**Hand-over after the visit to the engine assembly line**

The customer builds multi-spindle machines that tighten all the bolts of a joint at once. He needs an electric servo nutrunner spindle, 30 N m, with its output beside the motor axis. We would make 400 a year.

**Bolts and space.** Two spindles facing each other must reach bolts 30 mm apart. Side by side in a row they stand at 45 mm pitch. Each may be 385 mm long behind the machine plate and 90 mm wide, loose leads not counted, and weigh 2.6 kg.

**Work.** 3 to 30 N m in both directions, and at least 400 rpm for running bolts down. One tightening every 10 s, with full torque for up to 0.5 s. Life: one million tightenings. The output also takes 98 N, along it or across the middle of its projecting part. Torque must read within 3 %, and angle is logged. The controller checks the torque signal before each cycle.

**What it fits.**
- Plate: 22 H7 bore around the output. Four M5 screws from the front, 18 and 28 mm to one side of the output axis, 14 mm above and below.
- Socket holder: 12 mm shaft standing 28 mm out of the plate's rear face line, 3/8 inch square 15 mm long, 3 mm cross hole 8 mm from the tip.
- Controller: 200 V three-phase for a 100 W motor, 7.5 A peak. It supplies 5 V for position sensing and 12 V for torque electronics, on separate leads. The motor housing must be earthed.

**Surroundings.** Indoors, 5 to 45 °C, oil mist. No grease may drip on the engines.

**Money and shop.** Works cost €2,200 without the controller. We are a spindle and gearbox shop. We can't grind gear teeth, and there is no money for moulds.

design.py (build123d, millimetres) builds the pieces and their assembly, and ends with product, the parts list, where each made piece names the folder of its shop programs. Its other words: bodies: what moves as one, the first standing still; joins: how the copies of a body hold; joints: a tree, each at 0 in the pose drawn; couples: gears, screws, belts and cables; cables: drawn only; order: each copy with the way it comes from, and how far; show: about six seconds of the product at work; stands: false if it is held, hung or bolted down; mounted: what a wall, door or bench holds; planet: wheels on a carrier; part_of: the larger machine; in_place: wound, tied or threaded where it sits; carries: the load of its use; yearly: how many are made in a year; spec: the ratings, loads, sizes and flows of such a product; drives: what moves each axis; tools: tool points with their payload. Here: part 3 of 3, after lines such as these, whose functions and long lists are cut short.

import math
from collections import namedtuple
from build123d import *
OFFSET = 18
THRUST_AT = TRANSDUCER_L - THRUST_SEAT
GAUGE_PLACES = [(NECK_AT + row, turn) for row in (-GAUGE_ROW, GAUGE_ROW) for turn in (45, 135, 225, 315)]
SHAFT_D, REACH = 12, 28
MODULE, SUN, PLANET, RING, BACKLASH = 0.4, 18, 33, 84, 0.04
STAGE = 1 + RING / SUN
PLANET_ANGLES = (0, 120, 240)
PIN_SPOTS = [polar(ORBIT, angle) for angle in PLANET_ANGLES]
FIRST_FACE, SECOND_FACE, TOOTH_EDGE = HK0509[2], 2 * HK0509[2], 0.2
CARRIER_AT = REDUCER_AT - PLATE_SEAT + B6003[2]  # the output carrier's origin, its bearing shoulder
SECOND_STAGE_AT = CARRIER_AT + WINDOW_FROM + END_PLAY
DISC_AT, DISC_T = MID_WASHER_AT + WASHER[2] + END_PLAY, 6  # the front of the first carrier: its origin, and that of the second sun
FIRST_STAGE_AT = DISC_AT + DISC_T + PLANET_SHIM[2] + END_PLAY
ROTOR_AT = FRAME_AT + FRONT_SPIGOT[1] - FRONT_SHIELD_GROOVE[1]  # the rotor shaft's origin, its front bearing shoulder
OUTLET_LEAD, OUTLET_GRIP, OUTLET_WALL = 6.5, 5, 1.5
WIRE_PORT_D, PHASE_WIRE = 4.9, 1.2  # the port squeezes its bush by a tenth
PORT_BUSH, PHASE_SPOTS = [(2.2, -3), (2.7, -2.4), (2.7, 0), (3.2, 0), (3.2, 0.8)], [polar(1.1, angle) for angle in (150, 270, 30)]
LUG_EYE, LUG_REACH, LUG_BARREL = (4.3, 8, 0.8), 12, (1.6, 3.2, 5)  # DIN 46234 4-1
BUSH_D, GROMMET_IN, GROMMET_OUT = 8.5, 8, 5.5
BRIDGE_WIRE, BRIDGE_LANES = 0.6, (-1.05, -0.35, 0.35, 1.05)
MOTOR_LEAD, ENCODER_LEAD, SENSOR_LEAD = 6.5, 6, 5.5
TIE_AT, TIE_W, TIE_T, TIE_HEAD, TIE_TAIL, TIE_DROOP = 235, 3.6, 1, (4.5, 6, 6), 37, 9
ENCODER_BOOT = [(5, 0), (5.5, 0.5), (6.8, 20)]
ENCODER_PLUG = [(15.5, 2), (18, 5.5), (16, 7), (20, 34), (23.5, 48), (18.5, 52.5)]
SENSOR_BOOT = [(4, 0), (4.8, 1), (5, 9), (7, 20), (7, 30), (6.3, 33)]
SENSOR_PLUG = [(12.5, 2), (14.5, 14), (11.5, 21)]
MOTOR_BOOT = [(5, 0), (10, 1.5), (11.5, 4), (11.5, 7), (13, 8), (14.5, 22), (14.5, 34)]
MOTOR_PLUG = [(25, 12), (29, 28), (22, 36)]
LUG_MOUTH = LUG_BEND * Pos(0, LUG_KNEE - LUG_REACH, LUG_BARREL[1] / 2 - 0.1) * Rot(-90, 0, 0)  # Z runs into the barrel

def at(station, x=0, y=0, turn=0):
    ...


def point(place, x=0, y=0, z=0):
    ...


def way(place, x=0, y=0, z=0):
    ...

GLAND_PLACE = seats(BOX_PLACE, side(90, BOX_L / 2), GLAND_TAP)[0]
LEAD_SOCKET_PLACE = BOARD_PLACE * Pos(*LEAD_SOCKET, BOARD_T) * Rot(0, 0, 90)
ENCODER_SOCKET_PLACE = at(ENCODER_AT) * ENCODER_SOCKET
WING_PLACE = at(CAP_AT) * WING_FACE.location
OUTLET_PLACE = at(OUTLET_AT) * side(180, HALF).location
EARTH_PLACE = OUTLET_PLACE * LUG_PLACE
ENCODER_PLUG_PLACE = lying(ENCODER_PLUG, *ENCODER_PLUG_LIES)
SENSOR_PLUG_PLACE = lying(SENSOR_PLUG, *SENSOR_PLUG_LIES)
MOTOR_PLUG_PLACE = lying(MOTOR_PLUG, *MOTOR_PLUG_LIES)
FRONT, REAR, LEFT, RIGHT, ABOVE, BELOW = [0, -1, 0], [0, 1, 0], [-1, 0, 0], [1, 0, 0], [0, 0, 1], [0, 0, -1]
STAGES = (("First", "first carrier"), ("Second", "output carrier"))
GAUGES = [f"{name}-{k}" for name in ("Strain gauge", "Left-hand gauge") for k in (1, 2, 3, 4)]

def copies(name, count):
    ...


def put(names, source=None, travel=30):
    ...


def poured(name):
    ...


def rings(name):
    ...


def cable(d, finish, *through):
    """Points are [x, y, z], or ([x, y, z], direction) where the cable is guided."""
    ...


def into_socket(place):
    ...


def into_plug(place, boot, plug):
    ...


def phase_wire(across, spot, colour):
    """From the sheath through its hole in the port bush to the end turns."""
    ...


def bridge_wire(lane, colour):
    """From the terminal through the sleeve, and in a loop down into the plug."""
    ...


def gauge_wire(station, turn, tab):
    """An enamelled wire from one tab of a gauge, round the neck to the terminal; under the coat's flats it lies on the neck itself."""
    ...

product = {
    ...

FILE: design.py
    "joins": [
        ["Nose bearing-1", "Transducer body-1", "press"],
        ["Nose seal-1", "Transducer body-1", "press"],
        ["Output bearing inner-1", "Output shaft-1", "press"],
        ["Carrier bearing inner-1", "Output carrier-1", "press"],
        ["Input seal-1", "Motor adapter-1", "press"],
        ["Front bearing inner-1", "Rotor shaft-1", "press"],
        ["Rear bearing inner-1", "Rotor shaft-1", "press"],
        *[[name, "Offset case-1", "press"] for kind in ("Large needle bearing", "Small needle bearing", "Dowel") for name in copies(kind, 2)],
        *[[name, "First carrier-1", "press"] for name in copies("First pin", 3)],
        *[[name, "Output carrier-1", "press"] for name in copies("Second pin", 3)],
        *[[f"First needle bearing-{k}", f"First planet-{k}", "press"] for k in (1, 2, 3)],
        *[[f"Second needle bearing-{n}", f"Second planet-{k}", "press"] for k in (1, 2, 3) for n in (2 * k - 1, 2 * k)],
        *[[name, "Transducer body-1", "glue"] for name in [*GAUGES, "Bridge terminal-1", "Gauge coat-1"]],
        ["Stator-1", "Motor frame-1", "glue"],
        ["Rotor-1", "Rotor shaft-1", "glue"],
        *[["Outlet potting-1", name, "glue"] for name in ("Motor frame-1", "Lead outlet-1")],
        ["Box label-1", "Box lid-1", "glue"],
        ["Frame label-1", "Motor frame-1", "glue"],
        ["Lead socket-1", "Preamp board-1", "solder"],
        ["Bridge socket-1", "Preamp board-1", "solder"],
        ["Lead plug-2", "Encoder body-1", "press"],
        ["Port bush-1", "Motor frame-1", "press"],
        ["Wire sleeve-1", "Box bracket-1", "press"],
        ["Wire seal-1", "Wire sleeve-1", "glue"],
        ["Cable tie-1", "Motor frame-1", "tie"],
    ],
    "joints": [
        {"name": "output", "type": "hinge", "on": "frame", "moves": "output", "at": point(at(THRUST_AT, OFFSET)), "axis": FRONT},
        *[{"name": body, "type": "hinge", "on": "frame", "moves": body, "at": point(at(station)), "axis": FRONT}
          for body, station in (("output carrier", CARRIER_AT), ("first carrier", DISC_AT), ("rotor", ROTOR_AT))],
        *[{"name": f"{stage.lower()} planet {k}", "type": "hinge", "on": carrier, "moves": f"{stage.lower()} planet {k}", "at": point(at(station, *spot)), "axis": FRONT}
          for (stage, carrier), station in zip(STAGES, (FIRST_STAGE_AT + FIRST_FACE / 2, SECOND_STAGE_AT + SECOND_FACE / 2))
          for k, spot in enumerate(PIN_SPOTS, 1)],
    ],
    "couples": [
        {"follows": "output carrier", "drive": "output", "ratio": -1, "between": ["Offset gear-1", "Offset gear-2"]},
        {"follows": "first carrier", "drive": "output carrier", "ratio": STAGE, "planet": True, "between": ["Second sun-1", "Second planet-1"]},
        {"follows": "rotor", "drive": "first carrier", "ratio": STAGE, "planet": True, "between": ["Input shaft-1", "First planet-1"]},
        *[{"follows": f"{stage.lower()} planet {k}", "drive": carrier, "ratio": -RING / PLANET, "planet": True, "between": [f"{stage} planet-{k}", "Reducer case-1"]}
          for stage, carrier in STAGES for k in (1, 2, 3)],
    ],
    # 7.5 A at 0.19 N m/A, less 7 % for hot magnets and 5 % for saturation, is 1.26 N m; times 32.1 at 85 % that is 34 N m, and the controller stops at 30.
    # Torque and speed don't come together: 8.7 N m can be held up to 93 rpm (100 W), the peak only for the last degrees of a tightening,
    # and 467 rpm (15,000 at the motor, 172 V of back EMF) is for running the bolt down.
    "drives": [{"joint": "output", "by": ["Stator-1", "Rotor-1"], "rated": 8.7, "peak": 34, "speed": 2800, "brake": False}],
    "tools": [{"on": "Output shaft-1", "at": point(at(-REACH / 2, OFFSET)), "payload_kg": 10}],
    "carries": [{"on": ["Output shaft-1"], "newtons": 98}, {"on": ["Output shaft-1"], "newtons": 98, "way": REAR}],
    "spec": {"grams": 2300, "volts": 200, "watts": 100, "mates": [["Transducer body-1", "M5"]], "loads": [{"joint": "output", "newton_metres": 30}]},
    # All rails come from the axis controller in its own cabinet, which holds the fuses, the motor's overload cut-out and the emergency stop's contactor.
    #   200 V three-phase, 1.7 A rated and 7.5 A peak: inverter, motor plug, motor lead (U, V, W and earth, 0.5 mm2), stator and earth lug.
    #   5 V, 0.15 A: encoder plug, encoder lead (supply and three pairs), encoder. At power-up its line driver sends the pole signals U, V and W
    #     on those pairs, so that the drive has torque without a search move; then A, B (128 kHz at most) and Z.
    #   12 V, 0.03 A: transducer plug, transducer lead (supply, torque pair, shunt check, memory bus, screen), preamplifier board.
    #   5 V, 15 mA: the preamplifier's regulator, four bridge wires, terminal, eight matched gauges in a 350 ohm bridge, balanced within 0.3 mV/V.
    # The spindle has no brake, fan or switch. The loose cores between a lead and its board plug are one bundle of 2 mm
    "cables": [
        cable(MOTOR_LEAD, "black rubber", (point(OUTLET_PLACE, 0, OUTLET_GRIP, OUTLET_LEAD), FRONT), (point(OUTLET_PLACE, 0, -3, OUTLET_LEAD), FRONT),
              [-23.5, 265, 17], ([-22.4, TIE_AT + TIE_W / 2, 16.5], FRONT), [-28, 212, 11], [-35.5, 180, 5], [-34, 140, 3.6], [-31, 108, 3.4], [-29.5, 75, 3.4], [-31.5, 27, 3.4],
              [-37.5, 2, 3.4], [-48, -19, 3.6], [-60.5, -33, 8], [-76, -41.5, 16], *into_plug(MOTOR_PLUG_PLACE, MOTOR_BOOT, MOTOR_PLUG)),
        *[phase_wire(*wire) for wire in zip((-2, -0.7, 0.6), PHASE_SPOTS, ("red", "white", "blue"))],
        cable(PHASE_WIRE, "green plastic", (point(OUTLET_PLACE, 1.6, OUTLET_GRIP, OUTLET_LEAD), REAR),
              *[(point(EARTH_PLACE * LUG_MOUTH, z=z), way(EARTH_PLACE * LUG_MOUTH, z=1)) for z in (0, LUG_BARREL[2])]),
        cable(ENCODER_LEAD, "black rubber", *[(point(WING_PLACE, z=z), way(WING_PLACE, z=1)) for z in (-GROMMET_IN, GROMMET_OUT)],
              [-37.5, 304, 21], [-33, 278, 24], [-26, 259, 25], ([-22.2, TIE_AT + TIE_W / 2, 23.5], FRONT), [-27, 209, 28], [-35.5, 186, 28], [-51.5, 167, 22], [-62, 151.5, 19],
              [-72.5, 130, 15], [-86.5, 97.5, 8], [-98, 64, 4], [-107, 33.5, 3.2], [-108.5, 6, 3.2], [-105, -14, 3.2], [-96, -30, 3.6], [-86, -42, 7],
              *into_plug(ENCODER_PLUG_PLACE, ENCODER_BOOT, ENCODER_PLUG)),
        cable(2, "grey plastic", (point(WING_PLACE, z=-GROMMET_IN), way(WING_PLACE, z=-1)), into_socket(ENCODER_SOCKET_PLACE)),
        cable(SENSOR_LEAD, "black rubber", (point(GLAND_PLACE, z=-4), REAR), (point(GLAND_PLACE, z=19), REAR), [-36, 100, 21], [-29.5, 125, 22], [-24.5, 161, 21],
              [-25.5, 199, 20], ([-28.1, TIE_AT + TIE_W / 2, 20], REAR), [-34, 266, 22], [-49, 277, 24], [-63, 267, 22], [-69, 240, 15], *into_plug(SENSOR_PLUG_PLACE, SENSOR_BOOT, SENSOR_PLUG)),
        cable(2, "grey plastic", (point(GLAND_PLACE, -0.6, -1, -4), FRONT), into_socket(LEAD_SOCKET_PLACE)),
        *[bridge_wire(lane, colour) for lane, colour in zip(BRIDGE_LANES, ("black", "white", "green", "red"))],
        *[gauge_wire(station, turn, tab) for station, turn in GAUGE_PLACES for tab in (0, 1)],
    ],
    "order": [
        put("Transducer body-1"),
        *[put(name, way(at(0, turn=turn), x=1)) for name, (_, turn) in zip(GAUGES, GAUGE_PLACES)],
        put("Bridge terminal-1", LEFT),
        poured("Gauge coat-1"),
        put("Nose bearing-1", FRONT),
        put("Nose seal-1", FRONT),
        {"group": "output shaft", "steps": [put("Output shaft-1"), put(rings("Output"), REAR), put("Output circlip-1", REAR)]},
        put("@output shaft", REAR, 100),

        {"group": "offset stage", "steps": [
            put("Offset case-1"),
            *[put(f"{name}-{k}", source, 60) for k, source in ((1, REAR), (2, FRONT)) for name in ("Small needle bearing", "Small shim")],
            *[put(f"{name}-{k}", source, 60) for name in ("Offset gear", "Large shim", "Large needle bearing") for k, source in ((1, REAR), (2, FRONT))],
            put("Dowel-1", FRONT), put("Dowel-2", REAR)]},
        put("@offset stage", REAR),
        {"put": copies("Flange screw", 4)[:2], "path": [[0, -18, 0], [0, 0, 30]]},
        {"put": copies("Flange screw", 4)[2:], "path": [[0, -18, 0], [0, 0, -30]]},
        *[{"group": f"second planet {k}", "steps": [put(f"Second planet-{k}"), put(f"Second needle bearing-{2 * k - 1}", FRONT), put(f"Second needle bearing-{2 * k}", REAR)]}
          for k in (1, 2, 3)],
        {"group": "second stage", "steps": [
            put("Output carrier-1"), *[put(f"@second planet {k}", way(at(0, turn=angle), x=1)) for k, angle in enumerate(PLANET_ANGLES, 1)],
            put(copies("Second pin", 3), REAR), put(rings("Carrier"), FRONT, 40), put("Carrier circlip-1", FRONT)]},
        {"group": "first stage", "steps": [put("First carrier-1"), put(copies("First pin", 3), REAR), put(copies("First shim", 3), REAR)]},
        *[{"group": f"first planet {k}", "steps": [put(f"First planet-{k}"), put(f"First needle bearing-{k}", REAR)]} for k in (1, 2, 3)],
        {"group": "adapter", "steps": [put("Motor adapter-1"), put("Input seal-1", REAR)]},
        # Once its front is closed the reducer stands on its plate, and all else is lowered in from above, one gear at a time.
        {"group": "reducer", "steps": [
            put("Reducer case-1"), put("Clocking pin-1", FRONT), put("@second stage", FRONT, 60), put("Rear plate-1", FRONT), put(copies("Reducer screw", 4), FRONT),
            *[put(name, REAR, 60) for name in ("Second sun-1", "Thrust washer-2", "@first stage", "@first planet 1", "@first planet 2", "@first planet 3",
                                               "Thrust washer-1", "Clocking pin-2", "@adapter")],
            put(copies("Adapter screw", 4), REAR)]},
        put("@reducer", REAR),
        put(copies("Plate screw", 4), REAR, 100),
        {"group": "front shield", "steps": [put("Front shield-1"), put(rings("Front"), REAR), put("Shield circlip-1", REAR)]},
        {"group": "rotor", "steps": [put("Rotor shaft-1"), put("Rotor-1", REAR, 125), put(rings("Rear"), REAR), put("@front shield", FRONT), put("Rotor circlip-1", FRONT)]},
        {"group": "rear shield", "steps": [put("Rear shield-1"), put("Wave washer-1", FRONT)]},
        {"group": "cap", "steps": [put("Encoder cap-1"), put("Grommet-1", way(WING_PLACE, z=1))]},
        {"group": "motor", "steps": [
            put("Motor frame-1"), put("Stator-1", REAR, 120),
            *[put(names, LEFT) for names in ("Port bush-1", "Earth washer-1", "Earth lug-1", "Earth screw-1", "Lead saddle-1", "Lead outlet-1", copies("Outlet screw", 2))],
            poured("Outlet potting-1"),
            put("@rotor", FRONT, 150), put(copies("Front shield screw", 4), FRONT), put("@rear shield", REAR), put(copies("Rear shield screw", 2), REAR),
            put(["Encoder body-1", "Encoder shaft-1"], REAR), put(copies("Foot screw", 2), REAR), put("Hub set screw-1", RIGHT),
            put("Lead plug-2", LEFT), put("@cap", REAR), put(copies("Cap screw", 2), REAR, 45),
            *[put(names, way(WING_PLACE, z=1)) for names in ("Clamp plate-1", copies("Clamp screw", 2))],
            put("Key-1", BELOW), put("Input shaft-1", FRONT), put("Input set screw-1", ABOVE)]},
        put("@motor", REAR, 50),
        put(copies("Corner screw", 4), REAR, 170),
        # Both gear cases are filled with grease, and their ports closed.
        put(copies("Port screw", 2), BELOW),
        put("Access screw-1", ABOVE),
        {"group": "preamplifier", "steps": [put("Preamp board-1"), put(["Lead socket-1", "Bridge socket-1"], ABOVE)]},
        {"group": "box", "steps": [put("Preamp box-1"), put("Box bracket-1", RIGHT), put(copies("Box screw", 2), RIGHT, 40), put("Wire sleeve-1", RIGHT, 40)]},
        put("@box", LEFT, 40),
        put(copies("Bracket screw", 2), FRONT),
        put("Guard-1", RIGHT, 40),
        put(copies("Guard screw", 4)[:2], ABOVE),
        put(copies("Guard screw", 4)[2:], BELOW),
        poured("Wire seal-1"),
        *[put(names, ABOVE) for names in ("@preamplifier", copies("Board screw", 2), "Bridge plug-1")],
        {"put": ["Lead plug-1"], "path": [[0, 4, 0], [0, 0, 30]]},
        put("Gland washer-1", REAR),
        put("Gland-1", REAR),
        *[put(names, ABOVE) for names in ("Lid gasket-1", "Box lid-1", copies("Lid screw", 4))],
        *[put([f"{name} plug-1", f"{name} plug boot-1"], ABOVE) for name in ("Motor", "Encoder", "Transducer")],
        {"put": ["Cable tie-1"], "in_place": "tied"},
        put(["Box label-1", "Frame label-1"], ABOVE),
    ],
    "show": [{"move": {"output": 90}, "seconds": 1.2}, {"move": {"output": 990}, "seconds": 2.2, "steady": True},
             {"move": {"output": 1095}, "seconds": 2}, {"move": {"output": 1080}, "seconds": 0.6}],
}
